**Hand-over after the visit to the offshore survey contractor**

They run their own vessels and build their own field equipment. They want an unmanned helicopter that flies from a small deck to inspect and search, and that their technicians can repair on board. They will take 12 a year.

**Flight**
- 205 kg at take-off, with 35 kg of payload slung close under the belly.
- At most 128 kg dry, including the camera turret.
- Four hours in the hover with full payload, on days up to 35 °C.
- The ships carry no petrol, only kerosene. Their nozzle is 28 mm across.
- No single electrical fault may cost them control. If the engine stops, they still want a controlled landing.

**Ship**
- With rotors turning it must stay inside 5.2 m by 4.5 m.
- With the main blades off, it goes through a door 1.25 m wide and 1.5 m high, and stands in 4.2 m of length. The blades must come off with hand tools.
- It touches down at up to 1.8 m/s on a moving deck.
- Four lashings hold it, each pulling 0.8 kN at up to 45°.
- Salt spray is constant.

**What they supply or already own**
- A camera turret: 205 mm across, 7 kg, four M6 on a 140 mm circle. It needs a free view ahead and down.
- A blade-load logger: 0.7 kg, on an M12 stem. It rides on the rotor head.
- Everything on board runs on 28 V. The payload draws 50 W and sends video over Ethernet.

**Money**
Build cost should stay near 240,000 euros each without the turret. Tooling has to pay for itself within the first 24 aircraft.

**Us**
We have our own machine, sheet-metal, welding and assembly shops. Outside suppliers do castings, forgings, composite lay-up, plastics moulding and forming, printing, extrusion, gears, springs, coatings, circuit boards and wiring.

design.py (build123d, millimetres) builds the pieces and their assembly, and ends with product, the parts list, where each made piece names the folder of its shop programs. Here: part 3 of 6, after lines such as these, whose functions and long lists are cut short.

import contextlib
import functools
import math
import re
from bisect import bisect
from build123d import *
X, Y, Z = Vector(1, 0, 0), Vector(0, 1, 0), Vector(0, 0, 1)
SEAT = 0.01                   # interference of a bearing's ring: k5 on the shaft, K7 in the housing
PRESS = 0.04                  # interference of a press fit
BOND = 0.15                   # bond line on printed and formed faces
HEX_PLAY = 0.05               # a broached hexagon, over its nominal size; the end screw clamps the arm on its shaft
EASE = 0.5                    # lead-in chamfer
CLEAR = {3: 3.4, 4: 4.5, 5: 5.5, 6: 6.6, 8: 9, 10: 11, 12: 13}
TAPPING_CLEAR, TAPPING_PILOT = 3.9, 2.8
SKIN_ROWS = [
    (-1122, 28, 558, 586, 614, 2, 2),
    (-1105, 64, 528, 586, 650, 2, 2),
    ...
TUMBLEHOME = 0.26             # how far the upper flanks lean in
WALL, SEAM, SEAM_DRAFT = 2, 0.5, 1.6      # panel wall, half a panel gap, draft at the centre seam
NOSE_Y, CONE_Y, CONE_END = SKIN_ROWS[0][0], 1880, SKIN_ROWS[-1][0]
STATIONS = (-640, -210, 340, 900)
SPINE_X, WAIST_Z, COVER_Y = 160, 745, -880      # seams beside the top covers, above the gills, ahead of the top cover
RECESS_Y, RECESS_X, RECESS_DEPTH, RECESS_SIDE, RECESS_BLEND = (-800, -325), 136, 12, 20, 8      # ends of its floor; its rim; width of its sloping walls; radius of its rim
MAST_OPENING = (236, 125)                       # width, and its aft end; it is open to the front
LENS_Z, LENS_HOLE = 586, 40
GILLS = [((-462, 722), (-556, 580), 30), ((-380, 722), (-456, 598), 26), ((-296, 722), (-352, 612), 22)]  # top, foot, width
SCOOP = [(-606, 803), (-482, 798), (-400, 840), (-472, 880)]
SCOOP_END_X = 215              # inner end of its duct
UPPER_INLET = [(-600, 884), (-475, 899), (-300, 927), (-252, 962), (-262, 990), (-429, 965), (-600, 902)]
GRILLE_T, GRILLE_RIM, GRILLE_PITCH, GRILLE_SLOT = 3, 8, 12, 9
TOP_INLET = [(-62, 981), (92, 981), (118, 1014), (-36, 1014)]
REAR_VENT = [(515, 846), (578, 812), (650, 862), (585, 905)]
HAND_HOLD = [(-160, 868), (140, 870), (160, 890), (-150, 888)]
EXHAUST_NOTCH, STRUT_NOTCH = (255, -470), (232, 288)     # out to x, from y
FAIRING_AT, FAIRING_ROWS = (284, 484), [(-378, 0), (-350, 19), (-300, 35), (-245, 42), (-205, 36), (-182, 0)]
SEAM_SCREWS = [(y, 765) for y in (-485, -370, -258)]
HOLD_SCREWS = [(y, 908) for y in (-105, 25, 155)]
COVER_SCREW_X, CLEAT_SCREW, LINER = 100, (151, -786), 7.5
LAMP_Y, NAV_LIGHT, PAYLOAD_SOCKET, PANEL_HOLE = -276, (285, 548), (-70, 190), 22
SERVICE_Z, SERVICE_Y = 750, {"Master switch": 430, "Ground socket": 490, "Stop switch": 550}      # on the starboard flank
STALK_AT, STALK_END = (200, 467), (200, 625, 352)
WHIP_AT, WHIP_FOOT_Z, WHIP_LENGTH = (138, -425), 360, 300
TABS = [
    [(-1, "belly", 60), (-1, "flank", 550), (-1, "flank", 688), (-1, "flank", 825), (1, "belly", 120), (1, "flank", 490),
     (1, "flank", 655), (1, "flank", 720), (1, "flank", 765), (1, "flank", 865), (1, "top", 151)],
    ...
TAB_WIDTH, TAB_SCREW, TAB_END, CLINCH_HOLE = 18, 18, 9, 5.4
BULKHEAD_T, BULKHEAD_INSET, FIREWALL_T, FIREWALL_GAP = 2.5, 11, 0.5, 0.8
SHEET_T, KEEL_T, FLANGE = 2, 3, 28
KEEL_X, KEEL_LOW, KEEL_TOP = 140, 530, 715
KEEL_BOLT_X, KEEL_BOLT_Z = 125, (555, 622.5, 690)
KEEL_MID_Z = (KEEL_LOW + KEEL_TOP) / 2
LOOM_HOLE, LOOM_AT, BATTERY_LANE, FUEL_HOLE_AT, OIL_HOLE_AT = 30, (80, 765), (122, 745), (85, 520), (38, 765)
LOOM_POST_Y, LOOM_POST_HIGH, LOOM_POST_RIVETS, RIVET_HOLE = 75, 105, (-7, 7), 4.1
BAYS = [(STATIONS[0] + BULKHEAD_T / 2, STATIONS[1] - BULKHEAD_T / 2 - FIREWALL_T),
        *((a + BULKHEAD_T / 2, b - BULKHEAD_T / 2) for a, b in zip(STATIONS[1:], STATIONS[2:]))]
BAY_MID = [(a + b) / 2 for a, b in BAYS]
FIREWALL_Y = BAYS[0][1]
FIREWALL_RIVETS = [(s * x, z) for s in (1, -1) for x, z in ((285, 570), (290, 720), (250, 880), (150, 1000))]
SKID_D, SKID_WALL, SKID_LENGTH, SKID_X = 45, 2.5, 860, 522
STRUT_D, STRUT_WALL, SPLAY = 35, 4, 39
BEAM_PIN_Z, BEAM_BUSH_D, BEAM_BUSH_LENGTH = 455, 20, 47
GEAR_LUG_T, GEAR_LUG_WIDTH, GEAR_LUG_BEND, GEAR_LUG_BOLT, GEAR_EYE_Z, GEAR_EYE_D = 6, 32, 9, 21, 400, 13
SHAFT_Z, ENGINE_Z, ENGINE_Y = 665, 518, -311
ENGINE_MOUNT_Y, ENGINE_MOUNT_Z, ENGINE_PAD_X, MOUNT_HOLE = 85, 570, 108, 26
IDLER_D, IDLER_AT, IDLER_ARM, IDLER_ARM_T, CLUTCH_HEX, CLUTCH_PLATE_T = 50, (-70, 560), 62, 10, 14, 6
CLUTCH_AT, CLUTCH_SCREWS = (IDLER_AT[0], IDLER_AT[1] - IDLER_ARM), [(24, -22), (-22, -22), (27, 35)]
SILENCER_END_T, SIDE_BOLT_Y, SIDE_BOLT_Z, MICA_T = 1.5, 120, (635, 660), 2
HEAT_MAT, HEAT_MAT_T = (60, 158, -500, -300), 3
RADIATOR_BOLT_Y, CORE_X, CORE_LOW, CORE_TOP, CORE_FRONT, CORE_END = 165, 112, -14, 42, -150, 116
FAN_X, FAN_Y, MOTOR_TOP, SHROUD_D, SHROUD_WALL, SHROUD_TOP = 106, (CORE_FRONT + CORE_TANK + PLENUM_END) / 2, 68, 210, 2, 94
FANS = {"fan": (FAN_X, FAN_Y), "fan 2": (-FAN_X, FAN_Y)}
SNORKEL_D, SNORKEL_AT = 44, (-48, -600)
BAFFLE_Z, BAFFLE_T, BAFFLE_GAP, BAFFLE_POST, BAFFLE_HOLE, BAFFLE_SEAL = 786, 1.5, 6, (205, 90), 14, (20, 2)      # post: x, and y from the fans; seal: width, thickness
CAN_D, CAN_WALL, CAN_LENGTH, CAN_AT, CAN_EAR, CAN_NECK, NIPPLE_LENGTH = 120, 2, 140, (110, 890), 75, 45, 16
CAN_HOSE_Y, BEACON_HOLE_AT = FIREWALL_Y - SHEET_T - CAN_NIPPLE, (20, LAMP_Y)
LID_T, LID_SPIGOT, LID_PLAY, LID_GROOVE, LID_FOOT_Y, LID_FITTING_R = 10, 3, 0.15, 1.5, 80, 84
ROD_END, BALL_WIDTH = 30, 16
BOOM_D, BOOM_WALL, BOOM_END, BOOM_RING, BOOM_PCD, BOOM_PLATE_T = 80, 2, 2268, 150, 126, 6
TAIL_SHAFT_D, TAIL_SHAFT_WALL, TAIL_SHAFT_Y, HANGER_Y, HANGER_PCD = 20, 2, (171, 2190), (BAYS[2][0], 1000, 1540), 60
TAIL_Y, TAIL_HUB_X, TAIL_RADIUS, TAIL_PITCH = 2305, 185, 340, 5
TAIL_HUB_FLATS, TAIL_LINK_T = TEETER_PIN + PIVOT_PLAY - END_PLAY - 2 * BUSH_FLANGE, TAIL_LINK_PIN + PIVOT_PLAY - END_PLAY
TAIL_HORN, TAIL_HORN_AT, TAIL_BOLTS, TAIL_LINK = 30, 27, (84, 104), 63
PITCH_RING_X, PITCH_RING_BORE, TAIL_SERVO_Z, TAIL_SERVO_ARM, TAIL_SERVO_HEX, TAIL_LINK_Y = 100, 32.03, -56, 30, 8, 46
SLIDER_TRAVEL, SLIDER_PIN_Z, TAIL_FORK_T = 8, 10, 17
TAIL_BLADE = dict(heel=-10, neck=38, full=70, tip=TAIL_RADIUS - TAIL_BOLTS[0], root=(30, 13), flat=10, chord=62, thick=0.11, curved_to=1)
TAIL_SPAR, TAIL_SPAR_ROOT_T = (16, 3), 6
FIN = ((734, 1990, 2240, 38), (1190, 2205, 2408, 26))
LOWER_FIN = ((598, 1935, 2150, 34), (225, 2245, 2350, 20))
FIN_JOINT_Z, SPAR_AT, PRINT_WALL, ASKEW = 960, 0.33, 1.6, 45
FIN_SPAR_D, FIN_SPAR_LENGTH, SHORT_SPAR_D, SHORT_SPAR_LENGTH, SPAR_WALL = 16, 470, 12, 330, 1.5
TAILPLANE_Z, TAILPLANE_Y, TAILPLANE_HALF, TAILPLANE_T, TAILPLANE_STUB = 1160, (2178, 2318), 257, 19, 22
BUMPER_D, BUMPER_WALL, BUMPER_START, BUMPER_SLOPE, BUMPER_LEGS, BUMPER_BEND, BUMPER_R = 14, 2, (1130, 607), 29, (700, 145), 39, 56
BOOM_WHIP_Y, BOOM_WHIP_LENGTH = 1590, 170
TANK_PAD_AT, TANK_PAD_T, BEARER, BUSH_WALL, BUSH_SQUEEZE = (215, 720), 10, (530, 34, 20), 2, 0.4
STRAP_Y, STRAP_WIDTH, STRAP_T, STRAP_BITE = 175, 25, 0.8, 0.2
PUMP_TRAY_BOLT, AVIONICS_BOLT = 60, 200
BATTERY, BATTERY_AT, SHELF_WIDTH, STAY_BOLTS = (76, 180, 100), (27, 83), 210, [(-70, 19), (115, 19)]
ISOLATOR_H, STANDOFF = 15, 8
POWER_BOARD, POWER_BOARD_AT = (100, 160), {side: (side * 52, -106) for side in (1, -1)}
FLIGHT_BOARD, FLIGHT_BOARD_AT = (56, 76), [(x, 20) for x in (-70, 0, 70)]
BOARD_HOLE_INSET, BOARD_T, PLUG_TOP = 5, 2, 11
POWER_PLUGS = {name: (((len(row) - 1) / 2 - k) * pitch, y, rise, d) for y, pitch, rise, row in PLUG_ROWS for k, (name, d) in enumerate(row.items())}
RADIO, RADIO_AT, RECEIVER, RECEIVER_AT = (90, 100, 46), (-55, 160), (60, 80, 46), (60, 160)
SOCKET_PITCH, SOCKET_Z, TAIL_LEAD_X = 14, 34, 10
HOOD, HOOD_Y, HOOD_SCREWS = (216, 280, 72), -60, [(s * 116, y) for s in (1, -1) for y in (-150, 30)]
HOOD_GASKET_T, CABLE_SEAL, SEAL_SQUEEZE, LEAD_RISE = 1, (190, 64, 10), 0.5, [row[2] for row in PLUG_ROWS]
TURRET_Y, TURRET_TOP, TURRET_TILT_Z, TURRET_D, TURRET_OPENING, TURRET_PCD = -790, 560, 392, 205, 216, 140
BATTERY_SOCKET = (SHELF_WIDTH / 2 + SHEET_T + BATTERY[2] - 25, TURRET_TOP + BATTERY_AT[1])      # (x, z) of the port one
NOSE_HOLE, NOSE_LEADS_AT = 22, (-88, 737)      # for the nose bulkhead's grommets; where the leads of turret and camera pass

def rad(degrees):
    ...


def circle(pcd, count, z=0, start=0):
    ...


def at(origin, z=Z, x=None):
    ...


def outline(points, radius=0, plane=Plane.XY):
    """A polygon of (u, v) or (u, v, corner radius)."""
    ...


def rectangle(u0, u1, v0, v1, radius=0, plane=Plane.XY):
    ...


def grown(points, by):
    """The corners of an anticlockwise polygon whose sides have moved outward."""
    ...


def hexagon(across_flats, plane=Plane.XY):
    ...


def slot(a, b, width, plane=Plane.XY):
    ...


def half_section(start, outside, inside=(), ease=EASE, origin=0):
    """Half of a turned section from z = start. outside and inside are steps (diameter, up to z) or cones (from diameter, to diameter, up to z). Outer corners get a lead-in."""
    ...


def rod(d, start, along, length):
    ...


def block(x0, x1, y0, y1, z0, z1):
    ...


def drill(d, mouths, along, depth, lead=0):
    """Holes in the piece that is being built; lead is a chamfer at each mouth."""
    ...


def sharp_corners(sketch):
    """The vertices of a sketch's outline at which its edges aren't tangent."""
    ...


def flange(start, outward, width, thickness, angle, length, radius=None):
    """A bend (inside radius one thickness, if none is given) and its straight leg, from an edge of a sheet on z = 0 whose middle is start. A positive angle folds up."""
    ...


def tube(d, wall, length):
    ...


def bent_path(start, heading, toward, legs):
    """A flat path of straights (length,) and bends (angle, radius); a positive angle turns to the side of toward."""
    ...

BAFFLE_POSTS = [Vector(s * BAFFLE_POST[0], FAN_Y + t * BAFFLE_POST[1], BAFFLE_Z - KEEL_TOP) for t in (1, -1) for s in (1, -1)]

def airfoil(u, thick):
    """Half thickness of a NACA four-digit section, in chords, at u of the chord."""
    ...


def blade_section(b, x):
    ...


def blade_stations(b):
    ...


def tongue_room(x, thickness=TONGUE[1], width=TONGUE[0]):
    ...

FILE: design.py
def make_tail_spar():
    """Along x from its first bolt, like the blade's shell. It carries the blade's pull from the tip to both bolts."""
    b, (width, thickness) = TAIL_BLADE, TAIL_SPAR
    side = [(b["heel"], b["flat"] / 2), (b["neck"] - 8, b["flat"] / 2), (b["neck"] - 3, TAIL_SPAR_ROOT_T / 2, 9), (b["full"], thickness / 2), (b["tip"], thickness / 2)]
    with BuildPart() as part:
        extrude(outline(side + [(p[0], -p[1], *p[2:]) for p in side[::-1]], plane=Plane.XZ), b["root"][0] / 2, both=True)
        add([block(b["neck"], b["tip"], y, y + 20, -20, 20) for y in (width / 2, -width / 2 - 20)], mode=Mode.SUBTRACT)
        drill(6.1, [(x - TAIL_BOLTS[0], 0, -20) for x in TAIL_BOLTS], Z, 40)
    return part.part


def make_tail_blade():
    b, (width, thickness) = TAIL_BLADE, TAIL_SPAR
    with BuildPart() as part:
        add(Solid.make_loft([blade_section(b, x) for x in blade_stations(b)[1:]], ruled=True))
        add(block(0, b["neck"] + BOND, -40, 40, -20, 20), mode=Mode.SUBTRACT)
        loft([tongue_room(x, t, width) for x, t in ((b["neck"] - 3, TAIL_SPAR_ROOT_T), (b["full"], thickness), (b["tip"] + 1, thickness))], ruled=True, mode=Mode.SUBTRACT)
    return part.part


def make_tail_slider():
    """z = 0 is the middle of its bearing."""
    end = TAIL_HUB_X - TAIL_LINK + 6 - PITCH_RING_X
    with BuildPart() as part:
        revolve(half_section(-6.5, [(23.5, -3.5), (20 + SEAT, 3.3), (19 + PRESS, end)], [(15.03, end)], 0.3), Axis.Z)
        drill(4, [(10, 0, SLIDER_PIN_Z)], -X, 4)
    return part.part


def make_crosshead():
    ball, face = TAIL_HUB_X - TAIL_LINK - PITCH_RING_X, TAIL_HORN - BALL_WIDTH / 2
    with BuildPart() as part:
        arm = [(15, 0, 6), (face, TAIL_HORN_AT - 8, 0), (face, TAIL_HORN_AT + 7, 2), (face - 13, TAIL_HORN_AT + 7, 2), (-11, 12, 8)]
        extrude(outline([(s * u, s * v, r) for s in (1, -1) for u, v, r in arm], plane=Plane((0, 0, ball - 6), x_dir=-Y, z_dir=Z)), 12, dir=Z)
        revolve(half_section(3.5, [(23.5, ball)], ease=0), Axis.Z)
        drill(19, [(0, 0, 3.5)], Z, ball + 3, EASE)
        drill(4, [(12, 0, SLIDER_PIN_Z)], -X, 4)
        for s in (1, -1):
            drill(6, [(s * TAIL_HORN_AT, -s * face, ball)], Y * s, 20)
    return part.part


def make_pitch_ring():
    """x is the aircraft's up, y its aft; its lug takes the actuator's link."""
    low = TAIL_SERVO_Z + TAIL_SERVO_ARM
    with BuildPart() as part:
        with BuildSketch(Plane.XY.offset(-5.5)) as plan:
            Circle(21)
            add(outline([(10, 10), (low + 7, TAIL_LINK_Y - 14, 6), (low + 7, TAIL_LINK_Y), (low - 7, TAIL_LINK_Y), (low - 7, TAIL_LINK_Y - 20), (-15, -5)]))
            fillet([v for v in sharp_corners(plan) if math.hypot(v.X, v.Y) < 21.1], 6)
        extrude(amount=11)
        drill(PITCH_RING_BORE, [(0, 0, 5.5)], -Z, 9, EASE)
        drill(29, [(0, 0, 5.5)], -Z, 11)
        drill(5, [(low, TAIL_LINK_Y, 0)], -Y, 14)
    return part.part


def make_tail_actuator_arm():
    with BuildPart() as part:
        extrude(slot((0, 0), (TAIL_SERVO_ARM, 0), 16), 8)
        extrude(hexagon(TAIL_SERVO_HEX + HEX_PLAY), 8, mode=Mode.SUBTRACT)
        drill(5, [(TAIL_SERVO_ARM, 0, 0)], Z, 8)
    return part.part


def make_tail_link():
    with BuildPart() as part:
        extrude(slot((0, 0), (PITCH_RING_X, 0), 13), TAIL_LINK_T)
        drill(6, [(0, 0, 0), (PITCH_RING_X, 0, 0)], Z, TAIL_LINK_T)
    return part.part


# ================================================================ skin, in the aircraft's frame
def between(rows, y):
    """The row at y, on curves that pass through the given ones and never overshoot them."""
    k = min(max(bisect([r[0] for r in rows], y) - 1, 0), len(rows) - 2)
    rate = lambda j, i: (rows[j + 1][i] - rows[j][i]) / (rows[j + 1][0] - rows[j][0])

    def slope(j, i):
        p, q = rate(max(j - 1, 0), i), rate(min(j, len(rows) - 2), i)
        return 2 * p * q / (p + q) if p * q > 0 else 0
    h = rows[k + 1][0] - rows[k][0]
    t = (y - rows[k][0]) / h
    return [(1 + 2 * t) * (1 - t) ** 2 * rows[k][i] + t * (1 - t) ** 2 * h * slope(k, i) + t * t * (3 - 2 * t) * rows[k + 1][i] + t * t * (t - 1) * h * slope(k + 1, i) for i in range(1, len(rows[0]))]


skin_row = functools.cache(lambda y: between(SKIN_ROWS, y))


def skin_xz(y, angle):
    """angle runs from the widest line to port (0) over the crown (90)."""
    half, low, mid, top, above, below = skin_row(y)
    c, s = math.cos(rad(angle)), math.sin(rad(angle))
    power = above if s > 0 else below
    r = (abs(c) ** power + abs(s) ** power) ** (-1 / power)
    lean = TUMBLEHOME * math.tanh(3.5 * (above - 2)) * (r * s) ** 2 * (s > 0)
    return half * r * c * (1 - lean), mid + r * s * (top - mid if s > 0 else mid - low)


def skin_point(y, angle):
    x, z = skin_xz(y, angle)
    return Vector(x, y, z)


def skin_normal(y, angle):
    return (skin_point(y + 0.5, angle) - skin_point(y - 0.5, angle)).cross(skin_point(y, angle + 0.1) - skin_point(y, angle - 0.1)).normalized()


def under_skin(y, angle, depth):
    """A point of the section at y that lies so deep under the skin."""
    n = skin_normal(y, angle)
    return skin_point(y, angle) - Vector(n.X, 0, n.Z) * (depth / (1 - n.Y ** 2))

def skin_angle(y, where, value):
    """The angle of the port flank at a height, or of the top or belly at an x."""
    low, high = {"flank": (-90, 90), "top": (180, 0), "belly": (-180, 0)}[where]
    for _ in range(30):
        middle = (low + high) / 2
        low, high = (middle, high) if skin_xz(y, middle)[where == "flank"] < value else (low, middle)
    return low


def on_skin(y, where, value, side=1):
    """A place on the outer face, with z pointing out."""
    angle = 90 + side * (skin_angle(y, where, value) - 90)
    return at(skin_point(y, angle), skin_normal(y, angle))


def outward(place):
    return Plane(place).z_dir


def pierce(d, places, depth=12):
    if places:
        add([rod(d, place.position + outward(place) * 2, -outward(place), depth + 2) for place in places], mode=Mode.SUBTRACT)


def skin_section(y, depth):
    return Wire([Edge.make_spline([under_skin(y, a, depth) for a in range(-90, 270, 6)], periodic=True, parameters=list(range(61)))])


@functools.cache
def hull(y0, y1, depth=0):
    """The body from y0 to y1, so deep under the skin. Sections crowd toward the nose."""
    count, power = (26, 1.4) if y0 < NOSE_Y + 5 else (max(round((y1 - y0) / 36), 6), 1)
    return Solid.make_loft([skin_section(y0 + (y1 - y0) * (k / count) ** power, depth) for k in range(count + 1)])


def half_hull(y0, y1, depth=0):
    """The port half, which meets the other at a slight ridge so that it leaves its tool."""
    def section(y):
        quarters, slope = [], math.tan(rad(SEAM_DRAFT))
        for s in (-1, 1):
            points = [under_skin(y, 0, depth)]
            for p in (under_skin(y, s * a, depth) for a in range(6, 91, 6)):
                points.append(Vector(p.X, y, s * max(s * p.Z, s * points[-1].Z + slope * (points[-1].X - p.X))))
            quarters.append(points)
        points, ways = quarters[0][::-1] + quarters[1][1:], [Vector(1, 0, slope), Vector(-1, 0, slope)]
        ends = [points[0] - ways[0] * 12, points[-1] + ways[1] * 12]
        return Wire([Edge.make_spline(points, ways, parameters=list(range(31))), Edge.make_line(points[-1], ends[1]), Edge.make_line(*ends[::-1]), Edge.make_line(ends[0], points[0])])
    count = round((y1 - y0) / 36)
    return Solid.make_loft([section(y0 + (y1 - y0) * k / count) for k in range(count + 1)])


def half_shell(x0, x1, y0, y1, z0, z1):
    return (half_hull(y0 - 10, y1 + 10) & block(x0, x1, y0, y1, z0, z1)) - half_hull(y0 - 25, y1 + 25, WALL)


def shell(x0, x1, y0, y1, z0=0, z1=1200, outer=0, inner=WALL):
    """What lies between two depths under the skin and within a box."""
    return (hull(y0 - 10, y1 + 10, outer) & block(x0, x1, y0, y1, z0, z1)) - hull(y0 - 20, y1 + 20, inner)


@functools.cache
def tab_places(k):
    """(fore or aft, place of the screw) for each tab of bulkhead k."""
    return [(way, on_skin(STATIONS[k] + way * TAB_SCREW, where, value, side)) for way, where, value in TABS[k] for side in (1, -1)]


def cover_screws():
    return [on_skin(COVER_Y + 14, "top", COVER_SCREW_X, side) for side in (1, -1)]


def cleat_screws():
    return [on_skin(CLEAT_SCREW[1], "top", CLEAT_SCREW[0], side) for side in (1, -1)]


def stalk_seat():
    return on_skin(STALK_AT[1], "belly", STALK_AT[0])


def payload_seat():
    return on_skin(PAYLOAD_SOCKET[1], "belly", PAYLOAD_SOCKET[0])


def service_seat(name):
    return on_skin(SERVICE_Y[name], "flank", SERVICE_Z, -1)


def flank_screws(table, side=1):
    return [on_skin(y, "flank", z, side) for y, z in table]


def collar_screws():
    return [on_skin(CONE_Y - 14, "flank", z, side) for side in (1, -1) for z in (630, 704)]


def screw_holes(x0, x1, y0, y1, z0=0, z1=1200):
    """Clearance holes for all screws that lie within a box."""
    inside = lambda places: [p for p in places if x0 < p.position.X < x1 and y0 < p.position.Y < y1 and z0 < p.position.Z < z1]
    pierce(CLEAR[4], inside(p for k in range(len(STATIONS)) for _, p in tab_places(k)), 4)
    pierce(TAPPING_CLEAR, inside(cover_screws() + cleat_screws() + collar_screws() + flank_screws(SEAM_SCREWS + HOLD_SCREWS)), 4)


def window(face):
    """A routed opening in the port flank."""
    extrude(face, 400, dir=X, mode=Mode.SUBTRACT)


def side_view(points, radius=4):
    return outline(points, radius, Plane.YZ)


def gill(top, foot, width):
    (y0, z0), (y1, z1) = top, foot
    return side_view([(y0 - 5, z0, 3.2), (y0 + 7, z0, 3.2), (y0 + 4, 0.45 * z0 + 0.55 * z1, 110), (y1 + 1.4 * width, z1, 3.2), (y1, z1, 3.2), (y0 + 2 - width, 0.5 * (z0 + z1), 90)])


def belly_notch(reach, y0, y1):
    return rectangle(SPINE_X - 20, reach, y0, y1, 12, Plane.XY.offset(380))


def panel_box(name):
    """x0, x1, y0, y1, z0, z1 of each panel that is trimmed square."""
    nose, firewall, rear, boom = STATIONS
    flank, spine = (SPINE_X + SEAM, 400), (SEAM - SPINE_X, SPINE_X - SEAM)
    return {"cowl": (*flank, nose + SEAM, firewall - SEAM, WAIST_Z + SEAM, 1200), "gill": (*flank, nose + SEAM, firewall - SEAM, 0, WAIST_Z - SEAM),
            "centre": (*flank, firewall + SEAM, rear - SEAM, 0, 1200), "rear": (SEAM, 400, rear + SEAM, boom - SEAM, 0, 1200), "boom": (SEAM, 400, boom + SEAM, CONE_Y - SEAM, 0, 1200),
            "mast": (*spine, firewall + SEAM, rear - SEAM, 800, 1200), "belly": (*spine, nose + SEAM, rear - SEAM, 0, 600),
            "top": (*spine, COVER_Y + SEAM, firewall - SEAM, 700, 1200)}[name]


def starboard(port):
    with BuildPart() as part:
        mirror(port, Plane.YZ)
    return part.part


def nose_notch():
    return rectangle(-SPINE_X - SEAM, SPINE_X + SEAM, COVER_Y - SEAM, STATIONS[0] + 20, 3.2, Plane.XY.offset(720))


def make_nose():
    end = STATIONS[0] - SEAM
    with BuildPart() as part:
        add((hull(NOSE_Y, end + 25) & block(-400, 400, NOSE_Y - 10, end, 0, 1200)) - hull(NOSE_Y + WALL, end + 35, WALL))
        extrude(nose_notch(), 300, mode=Mode.SUBTRACT)
        drill(TURRET_OPENING, [(0, TURRET_Y, 380)], Z, 150)
        drill(LENS_HOLE, [(0, NOSE_Y, LENS_Z)], Y, 5)
        screw_holes(-400, 400, STATIONS[0] - 30, end)
    return part.part


def recess(less):
    """What the sunken panel takes out of the top cover, so far under its face: a floor that is straight across, between sloping walls."""
    def floor(y):
        rim = lambda y: skin_xz(y, skin_angle(y, "top", RECESS_X))[1]
        return rim(y) - RECESS_DEPTH - less * math.hypot(1, rim(y + 0.5) - rim(y - 0.5))

    def section(y):
        half, z = RECESS_X - RECESS_SIDE + 0.3 * less, floor(y)
        return Wire.make_polygon([(s * (half + k * RECESS_SIDE), y, z + k * RECESS_DEPTH) for s, k in ((-1, 0), (1, 0), (1, 6), (-1, 6))])
    y0, y1 = RECESS_Y[0] + 0.15 * less, RECESS_Y[1] + 0.62 * less
    ends = outline([(y0, floor(y0)), (y0, 600), (y1, 600), (y1, floor(y1)), (y1 + 36, floor(y1) + 80), (y0 - 80, floor(y1) + 80), (y0 - 80, floor(y0) + 20)], plane=Plane.YZ.offset(-300))
    return Solid.make_loft([section(RECESS_Y[0] - 70 + (RECESS_Y[1] - RECESS_Y[0] + 120) * k / 12) for k in range(13)]) & Solid.extrude(ends, X * 600)


def recessed_hull(margin, depth):
    """The body under the top cover, so deep under its face, with the recess's rim blended."""
    _, _, y0, y1, z0, _ = panel_box("top")
    body = hull(y0 - margin, y1 + margin, depth) - recess(depth)
    skin = body.faces().sort_by(SortBy.AREA)[-1]
    return body.fillet(RECESS_BLEND - depth, [e for e in skin.edges() if y0 < e.center().Y < y1 and e.center().Z > z0])


def make_top_cover():
    with BuildPart() as part:
        add((recessed_hull(10, 0) & block(*panel_box("top"))) - recessed_hull(20, WALL))
        screw_holes(*panel_box("top"))
        pierce(12, [on_skin(LAMP_Y, "top", 0)])
    return part.part


def mast_opening():
    """Open to the front, so that the cowl slides off aft with the head in place."""
    (width, y1), y0 = MAST_OPENING, STATIONS[1] - 20
    return outline([(-width / 2, y0, 5), (width / 2, y0, 5), (width / 2, y1, 110), (-width / 2, y1, 110)], plane=Plane.XY.offset(950))


def make_mast_cowl():
    with BuildPart() as part:
        add(shell(*panel_box("mast")))
        extrude(mast_opening(), 200, mode=Mode.SUBTRACT)
        screw_holes(*panel_box("mast"))
    return part.part


def lug_slots():
    spots = [(x, end - BEAM_BUSH_LENGTH - GEAR_LUG_T / 2) for _, end in BAYS[:2] for x in (KEEL_BOLT_X, -KEEL_BOLT_X)]
    return [rectangle(x - GEAR_LUG_WIDTH / 2 - 3, x + GEAR_LUG_WIDTH / 2 + 3, y - GEAR_LUG_T / 2 - 2.5, y + GEAR_LUG_T / 2 + 2.5, 2, Plane.XY.offset(380)) for x, y in spots]


def make_belly():
    with BuildPart() as part:
        add(shell(*panel_box("belly")))
        extrude(lug_slots(), 100, mode=Mode.SUBTRACT)
        screw_holes(*panel_box("belly"))
        pierce(PANEL_HOLE, [payload_seat()])
        pierce(8, [on_skin(WHIP_AT[1], "belly", WHIP_AT[0])])
    return part.part


def make_heat_mat():
    """On the belly under the exhaust port."""
    with BuildPart() as part:
        add(shell(*HEAT_MAT, 0, 600, WALL + BOND, WALL + BOND + HEAT_MAT_T))
        drill(10, [(*WHIP_AT, 380)], Z, 100)
    return part.part


@functools.cache
def make_port_cowl():
    with BuildPart() as part:
        add(shell(*panel_box("cowl")))
        window(side_view(SCOOP))
        window(side_view(UPPER_INLET))
        screw_holes(*panel_box("cowl"))
    return part.part


@functools.cache
def make_port_gill_panel():
    with BuildPart() as part:
        add(shell(*panel_box("gill")))
        for row in GILLS:
            window(gill(*row))
        extrude(belly_notch(*EXHAUST_NOTCH, STATIONS[1] + 20), 140, mode=Mode.SUBTRACT)
        screw_holes(*panel_box("gill"))
    return part.part


def top_inlet():
    """In plan."""
    return outline([(skin_xz(y, skin_angle(y, "flank", z))[0], y) for y, z in TOP_INLET], 4, Plane.XY.offset(940))


@functools.cache
def make_port_side_panel():
    with BuildPart() as part:
        add(shell(*panel_box("centre")))
        window(side_view(HAND_HOLD))
        extrude(top_inlet(), 200, mode=Mode.SUBTRACT)
        extrude(belly_notch(*STRUT_NOTCH, STATIONS[2] + 20), 140, mode=Mode.SUBTRACT)
        screw_holes(*panel_box("centre"))
        pierce(12, [on_skin(NAV_LIGHT[0], "flank", NAV_LIGHT[1])])
    return part.part


def seam_notches():
    """In plan: where the bumper and the boom's whip pass the lower seam."""
    return [rectangle(-10, 9, BUMPER_START[0] + 70, BUMPER_START[0] + 170, 4, Plane.XY.offset(500)), rectangle(-10, 9, BOOM_WHIP_Y - 10, BOOM_WHIP_Y + 10, 4, Plane.XY.offset(500))]


@functools.cache
def rear_panel():
    with BuildPart() as part:
        add(half_shell(*panel_box("rear")))
        window(side_view(REAR_VENT))
        screw_holes(*panel_box("rear"))
    return part.part


def make_port_rear_panel():
    with BuildPart() as part:
        add(rear_panel())
        pierce(12, [stalk_seat()])
    return part.part


def make_starboard_rear_panel():
    with BuildPart() as part:
        mirror(rear_panel(), Plane.YZ)
        pierce(PANEL_HOLE, [service_seat(name) for name in SERVICE_Y])
    return part.part


@functools.cache
def make_port_boom_fairing():
    with BuildPart() as part:
        add(half_shell(*panel_box("boom")))
        for notch in seam_notches():
            extrude(notch, 130, mode=Mode.SUBTRACT)
        screw_holes(*panel_box("boom"))
    return part.part


def liner(x0, x1, y0, y1, z0, z1, screws):
    """A printed strip behind the skin, with pilots for tapping screws."""
    with BuildPart() as part:
        add(shell(x0, x1, y0, y1, z0, z1, WALL + BOND, WALL + LINER))
        pierce(TAPPING_PILOT, screws)
    return part.part


def make_cover_sill():
    return liner(-135, 135, COVER_Y - 22, COVER_Y + 25, 700, 1200, cover_screws())


@functools.cache
def make_port_cover_cleat():
    x, y = CLEAT_SCREW
    return liner(x - 9, x + 29, y - 14, y + 14, 700, 1200, cleat_screws()[:1])


def grille(opening):
    """Bonded behind an opening in the port flank; its upright bars break the spray. Its rim is cut square to the skin."""
    y0, y1 = min(y for y, _ in opening), max(y for y, _ in opening)
    corners = flank_screws(grown(opening, GRILLE_RIM))
    facet = Plane(corners[0].position, z_dir=sum(map(outward, corners), Vector()))
    rim = outline([tuple(facet.to_local_coords(corner.position))[:2] for corner in corners], GRILLE_RIM, facet)
    slots = [rectangle(y, y + GRILLE_SLOT, 700, 1200, 0, Plane.YZ) & side_view(opening) for y in range(y0 + GRILLE_PITCH - GRILLE_SLOT, y1 - GRILLE_SLOT, GRILLE_PITCH)]
    with BuildPart() as part:
        add(shell(SPINE_X - 30, 400, y0 - 20, y1 + 20, 700, 1200, WALL + BOND, WALL + BOND + GRILLE_T))
        extrude(rim, 60, both=True, mode=Mode.INTERSECT)
        extrude(slots, 400, dir=X, mode=Mode.SUBTRACT)
    return part.part


@functools.cache
def make_port_inlet_grille():
    return grille(UPPER_INLET)


@functools.cache
def make_port_vent_grille():
    return grille(REAR_VENT)


@functools.cache
def make_port_seam_strip():
    return liner(SPINE_X, 400, SEAM_SCREWS[0][0] - 25, SEAM_SCREWS[-1][0] + 15, WAIST_Z - 18, WAIST_Z + 32, flank_screws(SEAM_SCREWS))


@functools.cache
def make_port_hand_hold():
    """It closes the slot from behind; it is a shallow recess, not a lifting point."""
    return liner(SPINE_X, 400, HAND_HOLD[0][0] - 8, HAND_HOLD[2][0] + 8, HAND_HOLD[0][1] - 10, HOLD_SCREWS[0][1] + 10, flank_screws(HOLD_SCREWS))


@functools.cache
def make_port_scoop():
    """A duct behind the opening; it leads into the room above the baffle, from which the fans and the engine draw."""
    with BuildPart() as part:
        extrude(outline(grown(SCOOP, 5), 8, Plane.YZ.offset(SCOOP_END_X)), 150, dir=X)
        add(hull(-680, -330, WALL + BOND), mode=Mode.INTERSECT)
        extrude(outline(SCOOP, 4, Plane.YZ.offset(SCOOP_END_X)), 150, dir=X, mode=Mode.SUBTRACT)
    return part.part


@functools.cache
def make_port_strut_fairing():
    def egg(inset):
        y0, y1 = FAIRING_ROWS[0][0] + 2 * inset, FAIRING_ROWS[-1][0] - inset
        points = [(0, y0), *((r - inset, y) for y, r in FAIRING_ROWS[1:-1]), (0, y1)]
        curve = Edge.make_spline([Vector(*p) for p in points], [X, -X])
        return Solid.revolve(Face(Wire([curve, Edge.make_line(curve @ 1, curve @ 0)])), 360, Axis.Y).rotate(Axis.Y, 200).moved(Location((FAIRING_AT[0], 0, FAIRING_AT[1])))
    with BuildPart() as part:
        add(egg(0) - egg(3) - hull(-400, -160, -BOND))
    return part.part


def make_whip_foot():
    x, y = WHIP_AT
    with BuildPart() as part:
        extrude(rectangle(x - 14, x + 14, y - 32, y + 32, 10, Plane.XY.offset(WHIP_FOOT_Z)), 70)
        add(hull(y - 50, y + 50, -BOND), mode=Mode.SUBTRACT)
        drill(6 + 2 * BOND, [(x, y, WHIP_FOOT_Z)], Z, 70)
    return part.part


# ================================================================ tail surfaces
def fin_row(fin, z):
    (z0, *a), (z1, *b) = fin
    return [u + (v - u) * (z - z0) / (z1 - z0) for u, v in zip(a, b)]


def foil(nose, tail, thickness, span, cell=None, plane=Plane.XY):
    """A symmetric section with its chord along y at a height span, or the room inside it between two parts of the chord."""
    chord = tail - nose
    half = lambda u: chord * airfoil(u, thickness / chord) + 0.5 * u
    spot = lambda u, side, less=0: plane.from_local_coords((side * (half(u) - less), nose + chord * u, span))
    if cell:
        a, b = ([spot((math.sqrt(cell[0]) + (math.sqrt(cell[1]) - math.sqrt(cell[0])) * k / 6) ** 2, side, 1.1 * PRINT_WALL) for k in range(7)] for side in (1, -1))
        return Wire([Edge.make_spline(a, parameters=list(range(7))), Edge.make_line(a[-1], b[-1]), Edge.make_spline(b[::-1], parameters=list(range(7))), Edge.make_line(b[0], a[0])])
    points = [spot((k / 12) ** 2, math.copysign(1, k)) for k in range(-12, 13)]
    return Wire([Edge.make_spline(points, parameters=list(range(25))), Edge.make_line(points[-1], points[0])])


def spar_line(fin):
    """A point on the root face, and the spar's direction toward the tip."""
    root, tip = (Vector(0, nose + SPAR_AT * (tail - nose), z) for z, nose, tail, _ in fin)
    return root, (tip - root).normalized()


def fin_solid(fin, z0, z1, cell=None):
    return Solid.make_loft([foil(*fin_row(fin, z), z, cell) for z in (z0, z1)], ruled=True)


FIN_CELLS = ((0.03, SPAR_AT - 0.07), (SPAR_AT + 0.07, 0.88))
TAILPLANE_PLANE = Plane((0, 0, TAILPLANE_Z), x_dir=-Z, z_dir=X)
TAILPLANE_SPAR_Y = TAILPLANE_Y[0] + SPAR_AT * (TAILPLANE_Y[1] - TAILPLANE_Y[0])
SPAR_ROOT = 26


def spar_hole(fin, d, length):
    root, way = spar_line(fin)
    drill(d + 2 * BOND, [root - way * SPAR_ROOT], way, length + 0.5)


def askew(piece):
    """Turned about z, so that it lies along the diagonal of the printer's floor."""
    with BuildPart() as part:
        add(piece.rotate(Axis.Z, ASKEW))
    return part.part


def make_fin_base():
    with BuildPart() as part:
        add(fin_solid(FIN, FIN[0][0] + BOND, FIN_JOINT_Z))
        add([fin_solid(FIN, FIN[0][0] + 3, FIN_JOINT_Z + 1, cell) for cell in FIN_CELLS], mode=Mode.SUBTRACT)
        spar_hole(FIN, FIN_SPAR_D, FIN_SPAR_LENGTH)
    return askew(part.part)


def make_fin_top():
    with BuildPart() as part:
        add(fin_solid(FIN, FIN_JOINT_Z + BOND, FIN[1][0]))
        add([fin_solid(FIN, FIN_JOINT_Z - 1, TAILPLANE_Z - 16, cell) for cell in FIN_CELLS], mode=Mode.SUBTRACT)
        extrude(Face(foil(*TAILPLANE_Y, TAILPLANE_T, -TAILPLANE_STUB, plane=TAILPLANE_PLANE)), 2 * TAILPLANE_STUB, dir=X)
        spar_hole(FIN, FIN_SPAR_D, FIN_SPAR_LENGTH)
        drill(SHORT_SPAR_D + 2 * BOND, [(-TAILPLANE_STUB, TAILPLANE_SPAR_Y, TAILPLANE_Z)], X, 2 * TAILPLANE_STUB)
    return part.part


def make_lower_fin():
    with BuildPart() as part:
        add(fin_solid(LOWER_FIN, LOWER_FIN[0][0] - BOND, LOWER_FIN[1][0]))
        add([fin_solid(LOWER_FIN, LOWER_FIN[0][0] + 1, LOWER_FIN[1][0] + 30, cell) for cell in ((0.04, SPAR_AT - 0.09), (SPAR_AT + 0.09, 0.84))], mode=Mode.SUBTRACT)
        spar_hole(LOWER_FIN, SHORT_SPAR_D, SHORT_SPAR_LENGTH)
    return askew(part.part)


def make_tailplane():
    """One half, along z from the centre plane."""
    section = lambda span, cell=None: Face(foil(*(y - TAILPLANE_SPAR_Y for y in TAILPLANE_Y), TAILPLANE_T, span, cell))
    root = TAILPLANE_STUB + BOND
    with BuildPart() as part:
        extrude(section(root), TAILPLANE_HALF - root, dir=Z)
        for cell in ((0.04, SPAR_AT - 0.07), (SPAR_AT + 0.07, 0.85)):
            extrude(section(root, cell), TAILPLANE_HALF - root - 3, dir=Z, mode=Mode.SUBTRACT)
        drill(SHORT_SPAR_D + 2 * BOND, [(0, 0, 0)], Z, SHORT_SPAR_LENGTH / 2 + 0.5)
    return part.part


def make_fin_spar():
    return tube(FIN_SPAR_D, SPAR_WALL, FIN_SPAR_LENGTH)


def make_short_spar():
    return tube(SHORT_SPAR_D, SPAR_WALL, SHORT_SPAR_LENGTH)


def boom_bore(y0, y1):
    drill(BOOM_D + 2 * BOND, [(0, y0, SHAFT_Z)], Y, y1 - y0)


TAIL_LEAD_AT = (32, SHAFT_Z - 35)


def make_tail_cone():
    """A shell on the boom, with the roots of both fins and a solid keel that takes their spars."""
    with BuildPart() as part:
        add(hull(CONE_Y, CONE_END))
        for (z, nose, tail, thickness), inward in ((FIN[0], -1), (LOWER_FIN[0], 1)):
            flank = [(0.3 * thickness, nose - 2, 0.22 * thickness), (0.58 * thickness, nose + 0.27 * (tail - nose), 0.9 * (tail - nose)), (3, tail + 2, 2)]
            extrude(outline(flank + [(-x, y, r) for x, y, r in flank[::-1]], plane=Plane.XY.offset(z)), 30, dir=Z * inward)
        room = hull(CONE_Y - 5, CONE_END - 40, 2.5)
        add([room & block(x, x + 70, 1800, 2300, 500, 800) for x in (12, -82)], mode=Mode.SUBTRACT)
        boom_bore(CONE_Y - 1, CONE_END + 1)
        spar_hole(FIN, FIN_SPAR_D, FIN_SPAR_LENGTH)
        spar_hole(LOWER_FIN, SHORT_SPAR_D, SHORT_SPAR_LENGTH)
        drill(9, [(x, CONE_END - 50, z) for x, z in mirrored([TAIL_LEAD_AT])], Y, 60)
    return part.part


def make_boom_collar():
    with BuildPart() as part:
        add(hull(CONE_Y - 28, CONE_Y - BOND, WALL + BOND))
        boom_bore(CONE_Y - 30, CONE_Y)
        pierce(TAPPING_PILOT, collar_screws())
        drill(9, [(x, CONE_Y - 30, z) for x, z in mirrored([TAIL_LEAD_AT])], Y, 30)
    return part.part


BUMPER_WAY = Vector(0, math.cos(rad(BUMPER_SLOPE)), -math.sin(rad(BUMPER_SLOPE)))
BUMPER_PATH = [(BUMPER_LEGS[0],), (BUMPER_BEND, BUMPER_R), (BUMPER_LEGS[1],)]


def make_bumper():
    with BuildPart() as part:
        sweep(Face(Wire.make_circle(BUMPER_D / 2, Plane.YZ), [Wire.make_circle(BUMPER_D / 2 - BUMPER_WALL, Plane.YZ)]), bent_path((0, 0, 0), X, Y, BUMPER_PATH))
    return part.part


def make_bumper_shoe():
    """A sleeve on the boom with a socket for the bumper."""
    y, z = BUMPER_START
    with BuildPart() as part:
        add([rod(BOOM_D + 10, (0, y - 20, SHAFT_Z), Y, 80), rod(BUMPER_D + 12, Vector(0, y, z) - BUMPER_WAY * 6, BUMPER_WAY, 66)])
        extrude(outline([(y - 10, z + 20), (y - 10, z + 5), (y + 50, z - 25), (y + 60, z + 20)], plane=Plane.YZ), 8, both=True)
        boom_bore(y - 21, y + 61)
        drill(BUMPER_D + 2 * BOND, [(0, y, z)], BUMPER_WAY, 80)
    return part.part


def make_whip_saddle():
    with BuildPart() as part:
        add([rod(BOOM_D + 8, (0, BOOM_WHIP_Y - 12, SHAFT_Z), Y, 24), rod(16, (0, BOOM_WHIP_Y, SHAFT_Z - 54), Z, 14)])
        boom_bore(BOOM_WHIP_Y - 13, BOOM_WHIP_Y + 13)
        drill(6 + 2 * BOND, [(0, BOOM_WHIP_Y, SHAFT_Z - 54)], Z, 16)
    return part.part


# ================================================================ bulkheads and keel beams
def on_station(k):
    """A bulkhead lies in its own xy plane as (x, z) of the aircraft, with its aft face on z = 0."""
    return at((0, STATIONS[k] + BULKHEAD_T / 2, 0), -Y, X)


def flat_section(y, depth):
    return Face(Wire([Edge.make_spline([Vector(p.X, p.Z) for p in (under_skin(y, a, depth) for a in range(-90, 270, 10))], periodic=True)]))


def mirrored(points):
    return [(s * p[0], *p[1:]) for p in points for s in (1, -1)]


def strut_point(s, aside=0):
    """(x, z) at s along the port strut, and so far outboard of its axis."""
    return (SKID_X - s * math.sin(rad(SPLAY)) + aside * math.cos(rad(SPLAY)), SKID_D / 2 + s * math.cos(rad(SPLAY)) + aside * math.sin(rad(SPLAY)))


KEEL_BOLTS = mirrored([(KEEL_BOLT_X, z) for z in KEEL_BOLT_Z])
BEAM_PINS = mirrored([(KEEL_BOLT_X, BEAM_PIN_Z)])
GROMMETS = mirrored([LOOM_AT, BATTERY_LANE]) + [FUEL_HOLE_AT, OIL_HOLE_AT]
NOSE_GROMMETS = mirrored([BATTERY_SOCKET]) + [NOSE_LEADS_AT]
CLUTCH_BOLT = (-16, 472)
CAN_BOLTS = mirrored([(CAN_AT[0], CAN_AT[1] + s * CAN_EAR) for s in (1, -1)])
TURRET_BOLTS = mirrored([(x, TURRET_TOP + 16) for x in (30, 80)])
HANGER_BOLTS = [(p.X, SHAFT_Z + p.Y) for p in circle(HANGER_PCD, 3, 0, 90)]
BOOM_BOLTS = [(p.X, SHAFT_Z + p.Y) for p in circle(BOOM_PCD, 8, 0, 22.5)]


def through(d, points, thickness=BULKHEAD_T):
    drill(d, [(u, v, 0) for u, v in points], Z, thickness)


def firewall_holes(thickness):
    through(CLEAR[6], [*KEEL_BOLTS, *CAN_BOLTS, CLUTCH_BOLT], thickness)
    through(CLEAR[10], BEAM_PINS, thickness)
    through(CLEAR[5], [(CLUTCH_AT[0] + u, CLUTCH_AT[1] + v) for u, v in CLUTCH_SCREWS], thickness)
    through(RIVET_HOLE, FIREWALL_RIVETS, thickness)
    through(28.2, [CLUTCH_AT], thickness)
    through(64, [(0, SHAFT_Z)], thickness)
    through(LOOM_HOLE, GROMMETS, thickness)


def tabbed_plate(k, windows=()):
    """The plate of bulkhead k, lightened by windows, with a tab for a clinch nut folded under each panel screw."""
    own = on_station(k).inverse()
    local = lambda p: (own * Location(p)).position
    extrude(flat_section(STATIONS[k], BULKHEAD_INSET), BULKHEAD_T, dir=Z)
    if windows:
        extrude([outline(points, 14) for points in windows], BULKHEAD_T, mode=Mode.SUBTRACT)
    tabs, holes = [], []
    for way, place in tab_places(k):
        spot, normal = local(place.position), local(place.position + outward(place)) - local(place.position)
        out, up = Vector(normal.X, normal.Y).normalized(), -way
        leg = (Z * up - normal * (normal.Z * up)).normalized()
        face = spot - normal * (WALL + tab_sag(place))
        centre_z = BULKHEAD_T / 2 + up * 1.5 * BULKHEAD_T
        behind = face - normal * 2 * BULKHEAD_T
        run = (behind.Z - centre_z) / leg.Z
        root = behind - leg * run - Z * centre_z
        tabs += [Solid.extrude(Plane(root, x_dir=out) * rectangle(-14, 0, -TAB_WIDTH / 2, TAB_WIDTH / 2), Z * BULKHEAD_T), flange(root, out, TAB_WIDTH, BULKHEAD_T, up * out.get_angle(leg), run + TAB_END)]
        holes.append(rod(CLINCH_HOLE, spot, -normal, WALL + BULKHEAD_T + 2))
    add(tabs)
    add(holes, mode=Mode.SUBTRACT)


def tab_sag(place):
    """How far a flat tab stays under the hollow inner face, so that its corners just touch."""
    p, n = place.position, outward(place)
    across = n.cross(Y).normalized()
    where, pick = ("flank", lambda q: q.Z) if abs(n.X) > abs(n.Z) else ("top" if n.Z > 0 else "belly", lambda q: q.X)
    corners = [p + across * s * TAB_WIDTH / 2 + n.cross(across) * t for s in (1, -1) for t in (-TAB_SCREW + 3, TAB_SCREW - 3)]
    return 0.03 + max((q - on_skin(q.Y, where, pick(q), math.copysign(1, p.X) if where == "flank" else 1).position).dot(n) for q in corners)


def tab_notches(k, side, thickness):
    """In a sheet that lies on the fore (-1) or aft (1) face of bulkhead k."""
    for way, place in tab_places(k):
        if way == side:
            spot, out = place.position, outward(place)
            notch = rectangle(-BULKHEAD_INSET - 2, 5, -TAB_WIDTH / 2 - 1, TAB_WIDTH / 2 + 1, 0, Plane((spot.X, spot.Z, 0), x_dir=(out.X, out.Z, 0)))
            extrude(notch, thickness, mode=Mode.SUBTRACT)


def fuel_windows(low, waist, high, top):
    """Two on each side, above and below the bar that carries the tank's pad; the arguments are their outer corners."""
    bar = TANK_PAD_AT[1]
    return both_sides([(155, low[1]), low, (waist, bar - 28), (155, bar - 28)]) + both_sides([(155, bar + 28), (waist - 8, bar + 28), high, (155, top)])


def both_sides(points):
    return [points, [(-u, v) for u, v in points]]


def make_nose_bulkhead():
    """It keeps the cooler's hot air from the batteries. The fans draw fresh air past them, from the turret's opening over the top of this plate."""
    with BuildPart() as part:
        tabbed_plate(0)
        extrude(rectangle(-RECESS_X + 2, RECESS_X - 2, 896, 1000, 12), BULKHEAD_T, mode=Mode.SUBTRACT)
        through(CLEAR[6], KEEL_BOLTS + TURRET_BOLTS)
        through(NOSE_HOLE, NOSE_GROMMETS)
    return part.part


def make_nose_seal():
    """Under the baffle it closes the gap round the nose bulkhead, and its edge presses on the skin"""
    width, thickness = BAFFLE_SEAL
    middle = BAYS[0][0] + thickness / 2
    with BuildPart() as part:
        extrude(flat_section(middle, WALL), thickness, dir=Z)
        extrude(flat_section(middle, WALL + width), thickness, dir=Z, mode=Mode.SUBTRACT)
        split(bisect_by=Plane((0, BAFFLE_Z, 0), z_dir=-Y))
        tab_notches(0, 1, thickness)
    return part.part


def make_engine_bulkhead():
    with BuildPart() as part:
        tabbed_plate(1, [*fuel_windows((262, 540), 271, (225, 880), 965), [(-85, 825), (85, 825), (85, 1005), (-85, 1005)]])
        firewall_holes(BULKHEAD_T)
    return part.part


def make_firewall():
    """It reaches the skin, but for a notch at each tab; firewall sealant closes what is left."""
    with BuildPart() as part:
        extrude(flat_section(STATIONS[1], WALL + FIREWALL_GAP), FIREWALL_T, dir=Z)
        tab_notches(1, -1, FIREWALL_T)
        firewall_holes(FIREWALL_T)
    return part.part


def flank_line(z, depth):
    """In plan, so deep under the port skin, from one end of the engine bay to the other."""
    y0, y1 = BAYS[0][0] + 1, FIREWALL_Y - 1
    places = [on_skin(y0 + (y1 - y0) * k / 8, "flank", z) for k in range(9)]
    return Edge.make_spline([Vector(p.position.X - depth / outward(p).X, p.position.Y) for p in places])


def strip_between(a, b):
    return Face(Wire([a, Edge.make_line(a @ 1, b @ 1), b, Edge.make_line(b @ 0, a @ 0)]))


BAFFLE_HOLES = [*mirrored([(CAN_AT[0], CAN_HOSE_Y)]), BEACON_HOLE_AT]
BAFFLE_SCREWS = [(p.X, BAY_MID[0] + p.Y) for p in BAFFLE_POSTS]


def make_baffle():
    """It parts the cooler's inlet from its outlet: air comes in above it through scoops and grilles, and leaves below through the gills and the openings in the belly."""
    edge = flank_line(BAFFLE_Z, WALL + BAFFLE_GAP)
    with BuildPart() as part:
        extrude(strip_between(edge, edge.mirror(Plane.YZ)), BAFFLE_T, dir=Z)
        extrude(slot(*((x, BAY_MID[0] + y) for x, y in FANS.values()), SHROUD_D + 1), BAFFLE_T, mode=Mode.SUBTRACT)
        for d, points in ((SNORKEL_D + 6, [SNORKEL_AT]), (BAFFLE_HOLE, BAFFLE_HOLES), (CLEAR[5], BAFFLE_SCREWS)):
            through(d, points, BAFFLE_T)
    return part.part


def make_baffle_seal():
    """Its edge presses on the cowl."""
    width, thickness = BAFFLE_SEAL
    edge = flank_line(BAFFLE_Z + BAFFLE_T + thickness / 2, WALL)
    with BuildPart() as part:
        extrude(strip_between(edge, edge.moved(Location(-X * width))), thickness, dir=Z)
    return part.part


def make_rear_bulkhead():
    with BuildPart() as part:
        tabbed_plate(2, [*fuel_windows((270, 535), 280, (235, 870), 955), [(-120, 735), (120, 735), (120, 980), (0, 1010), (-120, 980)], [(-95, 490), (95, 490), (95, 605), (-95, 605)]])
        through(CLEAR[6], KEEL_BOLTS)
        through(CLEAR[10], BEAM_PINS)
        through(CLEAR[5], HANGER_BOLTS)
        through(34, [(0, SHAFT_Z)])
    return part.part


def make_boom_bulkhead():
    with BuildPart() as part:
        tabbed_plate(3, [*both_sides([(150, 590), (195, 650), (185, 750), (150, 790)]), [(-110, 760), (110, 760), (90, 850), (-90, 850)], [(-85, 505), (85, 505), (95, 572), (-95, 572)]])
        through(CLEAR[6], KEEL_BOLTS + BOOM_BOLTS)
        through(BOOM_D - 10, [(0, SHAFT_Z)])
    return part.part


def make_boom_plate():
    """It carries the boom's moment out to the keel beams."""
    side = [(45, 582), (105, 542), (KEEL_X - 2, 542), (KEEL_X - 2, 703), (45, 746)]
    with BuildPart() as part:
        extrude(outline(side + [(-u, v) for u, v in side[::-1]], 8), BOOM_PLATE_T)
        through(CLEAR[6], KEEL_BOLTS + BOOM_BOLTS, BOOM_PLATE_T)
        through(BOOM_D - 10, [(0, SHAFT_Z)], BOOM_PLATE_T)
    return part.part


def make_clutch_plate():
    """It spreads the clutch actuator's torque over the bulkhead."""
    with BuildPart() as part:
        extrude(outline([(-4, 440), (-4, 480), (-34, 546), (-62, 546), (-108, 522), (-140, 480), (-140, 440)], 6), CLUTCH_PLATE_T, dir=Z)
        through(CLEAR[10], BEAM_PINS[1:], CLUTCH_PLATE_T)
        through(CLEAR[6], [CLUTCH_BOLT], CLUTCH_PLATE_T)
        through(CLEAR[5], [(CLUTCH_AT[0] + u, CLUTCH_AT[1] + v) for u, v in CLUTCH_SCREWS], CLUTCH_PLATE_T)
        through(28.2, [CLUTCH_AT], CLUTCH_PLATE_T)
    return part.part


def folded_tray(length, width, flanges, thickness=SHEET_T, height=FLANGE):
    """A sheet on z = 0 whose outer sizes are length by width, folded up on the sides named by their outward directions."""
    bend = 2 * thickness
    x0, x1, y0, y1 = (s * (size / 2 - bend * (way * s in flanges)) for way, size in ((X, length), (Y, width)) for s in (-1, 1))
    extrude(rectangle(x0, x1, y0, y1), thickness)
    for way in flanges:
        start = Vector({1: x1, -1: x0, 0: (x0 + x1) / 2}[round(way.X)], {1: y1, -1: y0, 0: (y0 + y1) / 2}[round(way.Y)])
        add(flange(start, way, (y1 - y0 if way.X else x1 - x0) - 2 * bend, thickness, 90, height - bend))

def keel_beam(bay, top_holes, low_holes, lightening):
    """x runs along the bay, y up, and z inboard from the web's outer face."""
    length, depth, inboard = BAYS[bay][1] - BAYS[bay][0], KEEL_TOP - KEEL_LOW, KEEL_X - KEEL_BOLT_X
    folded_tray(length, depth, [X, -X, Y, -Y], KEEL_T)
    drill(CLEAR[6], [(-length / 2, z - KEEL_MID_Z, inboard) for z in KEEL_BOLT_Z], X, length)
    for side, holes in ((1, top_holes), (-1, low_holes)):
        for x, d in holes:
            drill(d, [(s * x, side * depth / 2, inboard) for s in (1, -1)], Y * -side, KEEL_T)
    for x, z, d in lightening:
        through(d, sorted({(x, z - KEEL_MID_Z), (-x, z - KEEL_MID_Z)}), KEEL_T)


def lug_hole(bay):
    return BAYS[bay][1] - BAY_MID[bay] - BEAM_BUSH_LENGTH - GEAR_LUG_BOLT, CLEAR[6]


def make_engine_keel():
    with BuildPart() as part:
        keel_beam(0, [(RADIATOR_BOLT_Y, CLEAR[6])], [lug_hole(0)], [(ENGINE_MOUNT_Y, ENGINE_MOUNT_Z, MOUNT_HOLE), *((SIDE_BOLT_Y, z, CLEAR[6]) for z in SIDE_BOLT_Z), (0, 630, 110), (168, 630, 50)])
    return part.part


def make_centre_keel():
    with BuildPart() as part:
        top = [(LID_FOOT_Y + s * BAY_MID[1], CLEAR[8]) for s in (1, -1)] + [(LOOM_POST_Y + y, RIVET_HOLE) for y in LOOM_POST_RIVETS] + [(STRAP_Y, CLEAR[6])]
        keel_beam(1, top, [(STRAP_Y, CLEAR[6]), (PUMP_TRAY_BOLT, CLEAR[6]), lug_hole(1)], [(x, KEEL_MID_Z, 95) for x in (65, 195)])
    return part.part


def make_rear_keel():
    with BuildPart() as part:
        keel_beam(2, [(AVIONICS_BOLT, CLEAR[6])], [], [(x, KEEL_MID_Z, 105) for x in (68, 200)])
    return part.part


SHELF_REACH = STATIONS[0] - BULKHEAD_T / 2 - TURRET_Y
BATTERY_BOLTS = [(BATTERY_AT[0] + s * (BATTERY[1] / 2 + 10), BATTERY_AT[1]) for s in (1, -1)]


def make_turret_shelf():
    """x runs aft from the turret's axis to the flange on the nose bulkhead."""
    with BuildPart() as part:
        folded_tray(2 * SHELF_REACH, SHELF_WIDTH, [X, Y, -Y], BULKHEAD_T, 32)
        add(block(-SHELF_REACH, -90, -110, 110, 0, 40), mode=Mode.SUBTRACT)
        through(CLEAR[6], [tuple(p)[:2] for p in circle(TURRET_PCD, 4, 0, 45)])
        through(80, [(0, 0)])
        drill(CLEAR[6], [(SHELF_REACH, x, z - TURRET_TOP) for x, z in TURRET_BOLTS], -X, BULKHEAD_T)
        drill(CLEAR[6], [(u, -SHELF_WIDTH / 2, v) for u, v in STAY_BOLTS], Y, SHELF_WIDTH)
    return part.part


def shelf_stay(hand):
    """A gusset from the turret shelf to two keel bolts, which also carries a battery. x runs aft; y is up to port, and down to starboard."""
    edge, low, top = SHELF_REACH - 2 * SHEET_T, 45, 145
    with BuildPart() as part:
        extrude(outline([(u, hand * v, r) for u, v, r in ((-88, 6, 6), (edge, 6, 0), (edge, top, 0), (60, top, 6), (-88, 100, 6))]), SHEET_T, dir=Z)
        add(flange((edge, hand * (low + top) / 2, 0), X, top - low, SHEET_T, 90, 28))
        through(CLEAR[6], [(u, hand * v) for u, v in STAY_BOLTS + BATTERY_BOLTS], SHEET_T)
        through(64, [(u, hand * 72) for u in (-15, 68)], SHEET_T)
        drill(CLEAR[6], [(SHELF_REACH, hand * (z - TURRET_TOP), KEEL_BOLT_X - SHELF_WIDTH / 2) for z in KEEL_BOLT_Z[1:]], -X, SHEET_T)
    return part.part


def make_port_shelf_stay():
    return shelf_stay(1)


def make_starboard_shelf_stay():
    return shelf_stay(-1)


def make_tank_bearer():
    """A channel under both keel beams and both tanks, with its back on z = 0."""
    length, width, height = BEARER
    with BuildPart() as part:
        folded_tray(length, width, [Y, -Y], SHEET_T, height)
        through(CLEAR[6], mirrored([(KEEL_BOLT_X, 0)]), SHEET_T)
    return part.part


def make_loom_post():
    """Its rivets stand on x = 0, and x points outboard. The cables are tied to its holes; the ties are left out"""
    with BuildPart() as part:
        extrude(rectangle(-11, 9, -14, 14), SHEET_T)
        add(flange((9, 0, 0), X, 28, SHEET_T, 90, LOOM_POST_HIGH - 2 * SHEET_T))
        through(RIVET_HOLE, [(0, y) for y in LOOM_POST_RIVETS], SHEET_T)
        drill(5, [(9, 0, z) for z in range(22, LOOM_POST_HIGH, 19)], X, 2 * SHEET_T)
    return part.part


def floor_plate(bolt, margin):
    """A tray across both keel beams."""
    extrude(rectangle(-KEEL_X + 4, KEEL_X - 4, -bolt - margin, bolt + margin, 8), SHEET_T)
    through(CLEAR[6], [(s * KEEL_BOLT_X, t * bolt) for s in (1, -1) for t in (1, -1)], SHEET_T)


PUMP_X = (-72, 0, 72)
UNIT_BOLTS = [(x + s * (width / 2 + 8), y) for (x, y), width in ((RADIO_AT, RADIO[0]), (RECEIVER_AT, RECEIVER[0])) for s in (1, -1)]


def board_holes(size, middle=(0, 0)):
    return [(middle[0] + s * (size[0] / 2 - BOARD_HOLE_INSET), middle[1] + t * (size[1] / 2 - BOARD_HOLE_INSET)) for s in (1, -1) for t in (1, -1)]


STANDOFFS = [p for size, middles in ((POWER_BOARD, POWER_BOARD_AT.values()), (FLIGHT_BOARD, FLIGHT_BOARD_AT)) for middle in middles for p in board_holes(size, middle)]


def make_pump_tray():
    with BuildPart() as part:
        floor_plate(PUMP_TRAY_BOLT, 14)
        through(CLEAR[5], [(x + s * 27, 0) for x in PUMP_X for s in (1, -1)], SHEET_T)
        through(40, [(x, s * 44) for x in PUMP_X for s in (1, -1)], SHEET_T)
    return part.part


def make_avionics_tray():
    with BuildPart() as part:
        floor_plate(AVIONICS_BOLT, 14)
        through(4.2, STANDOFFS, SHEET_T)
        through(CLEAR[4], UNIT_BOLTS + HOOD_SCREWS, SHEET_T)
    return part.part


def board(size):
    with BuildPart() as part:
        extrude(rectangle(-size[0] / 2, size[0] / 2, -size[1] / 2, size[1] / 2), BOARD_T)
        through(3.2, board_holes(size), BOARD_T)
    return part.part


def make_power_board():
    return board(POWER_BOARD)


def make_flight_board():
    return board(FLIGHT_BOARD)


def hood_plan(less):
    width, length, _ = HOOD
    return rectangle(less - width / 2, width / 2 - less, HOOD_Y - length / 2 + less, HOOD_Y + length / 2 - less, 10 - less)


def hood_ears(thickness):
    extrude([rectangle(x - 10, x + 10, y - 10, y + 10, 4) for x, y in HOOD_SCREWS], thickness)
    through(CLEAR[4], HOOD_SCREWS, thickness)


def make_avionics_hood():
    """The notch at each end comes down over a cable seal."""
    (_, length, height), half, top = HOOD, CABLE_SEAL[0] / 2 - SEAL_SQUEEZE, CABLE_SEAL[1] - SEAL_SQUEEZE
    with BuildPart() as part:
        extrude(hood_plan(0), height)
        fillet(part.faces().sort_by(Axis.Z)[-1].edges(), 4)
        hood_ears(4)
        extrude(hood_plan(2), height - 2, mode=Mode.SUBTRACT)
        extrude(rectangle(-half, half, 0, top, 0, Plane.XZ.offset(-HOOD_Y)), length, both=True, mode=Mode.SUBTRACT)
    return part.part


def make_hood_gasket():
    with BuildPart() as part:
        extrude(hood_plan(-4), HOOD_GASKET_T)
        hood_ears(HOOD_GASKET_T)
        extrude(hood_plan(6), HOOD_GASKET_T, mode=Mode.SUBTRACT)
    return part.part


def rear_exit(name, side):
    """The x at which a lane's lead leaves the hood aft."""
    return {"radio": RADIO_AT[0] + side * SOCKET_PITCH / 2, "receiver": RECEIVER_AT[0] + side * SOCKET_PITCH / 2, "tail actuator": TAIL_LEAD_X + side * 5}[name]


def cable_seal(holes):
    """Closed-cell foam that grips each lead: (x, rise over the plugs, diameter). The slits through which the leads go in are left out"""
    (width, height, thickness), plugs = CABLE_SEAL, STANDOFF + BOARD_T + PLUG_TOP - SHEET_T - HOOD_GASKET_T
    with BuildPart() as part:
        extrude(rectangle(-width / 2, width / 2, 0, height), thickness)
        for x, rise, d in holes:
            through(d, [(x, plugs + rise)], thickness)
    return part.part


def make_front_cable_seal():
    power = [(x0 + x, rise, d) for x0, _ in POWER_BOARD_AT.values() for x, y, rise, d in POWER_PLUGS.values() if y < 0]
    return cable_seal(power + [(0, rise, 3) for rise in LEAD_RISE[:3]])


def make_rear_cable_seal():
    return cable_seal([(rear_exit(name, side), LEAD_RISE[3], 4) for name in ("radio", "receiver", "tail actuator") for side in (1, -1)])


# ================================================================ landing gear
STRUT_WAY = Vector(-math.sin(rad(SPLAY)), 0, math.cos(rad(SPLAY)))
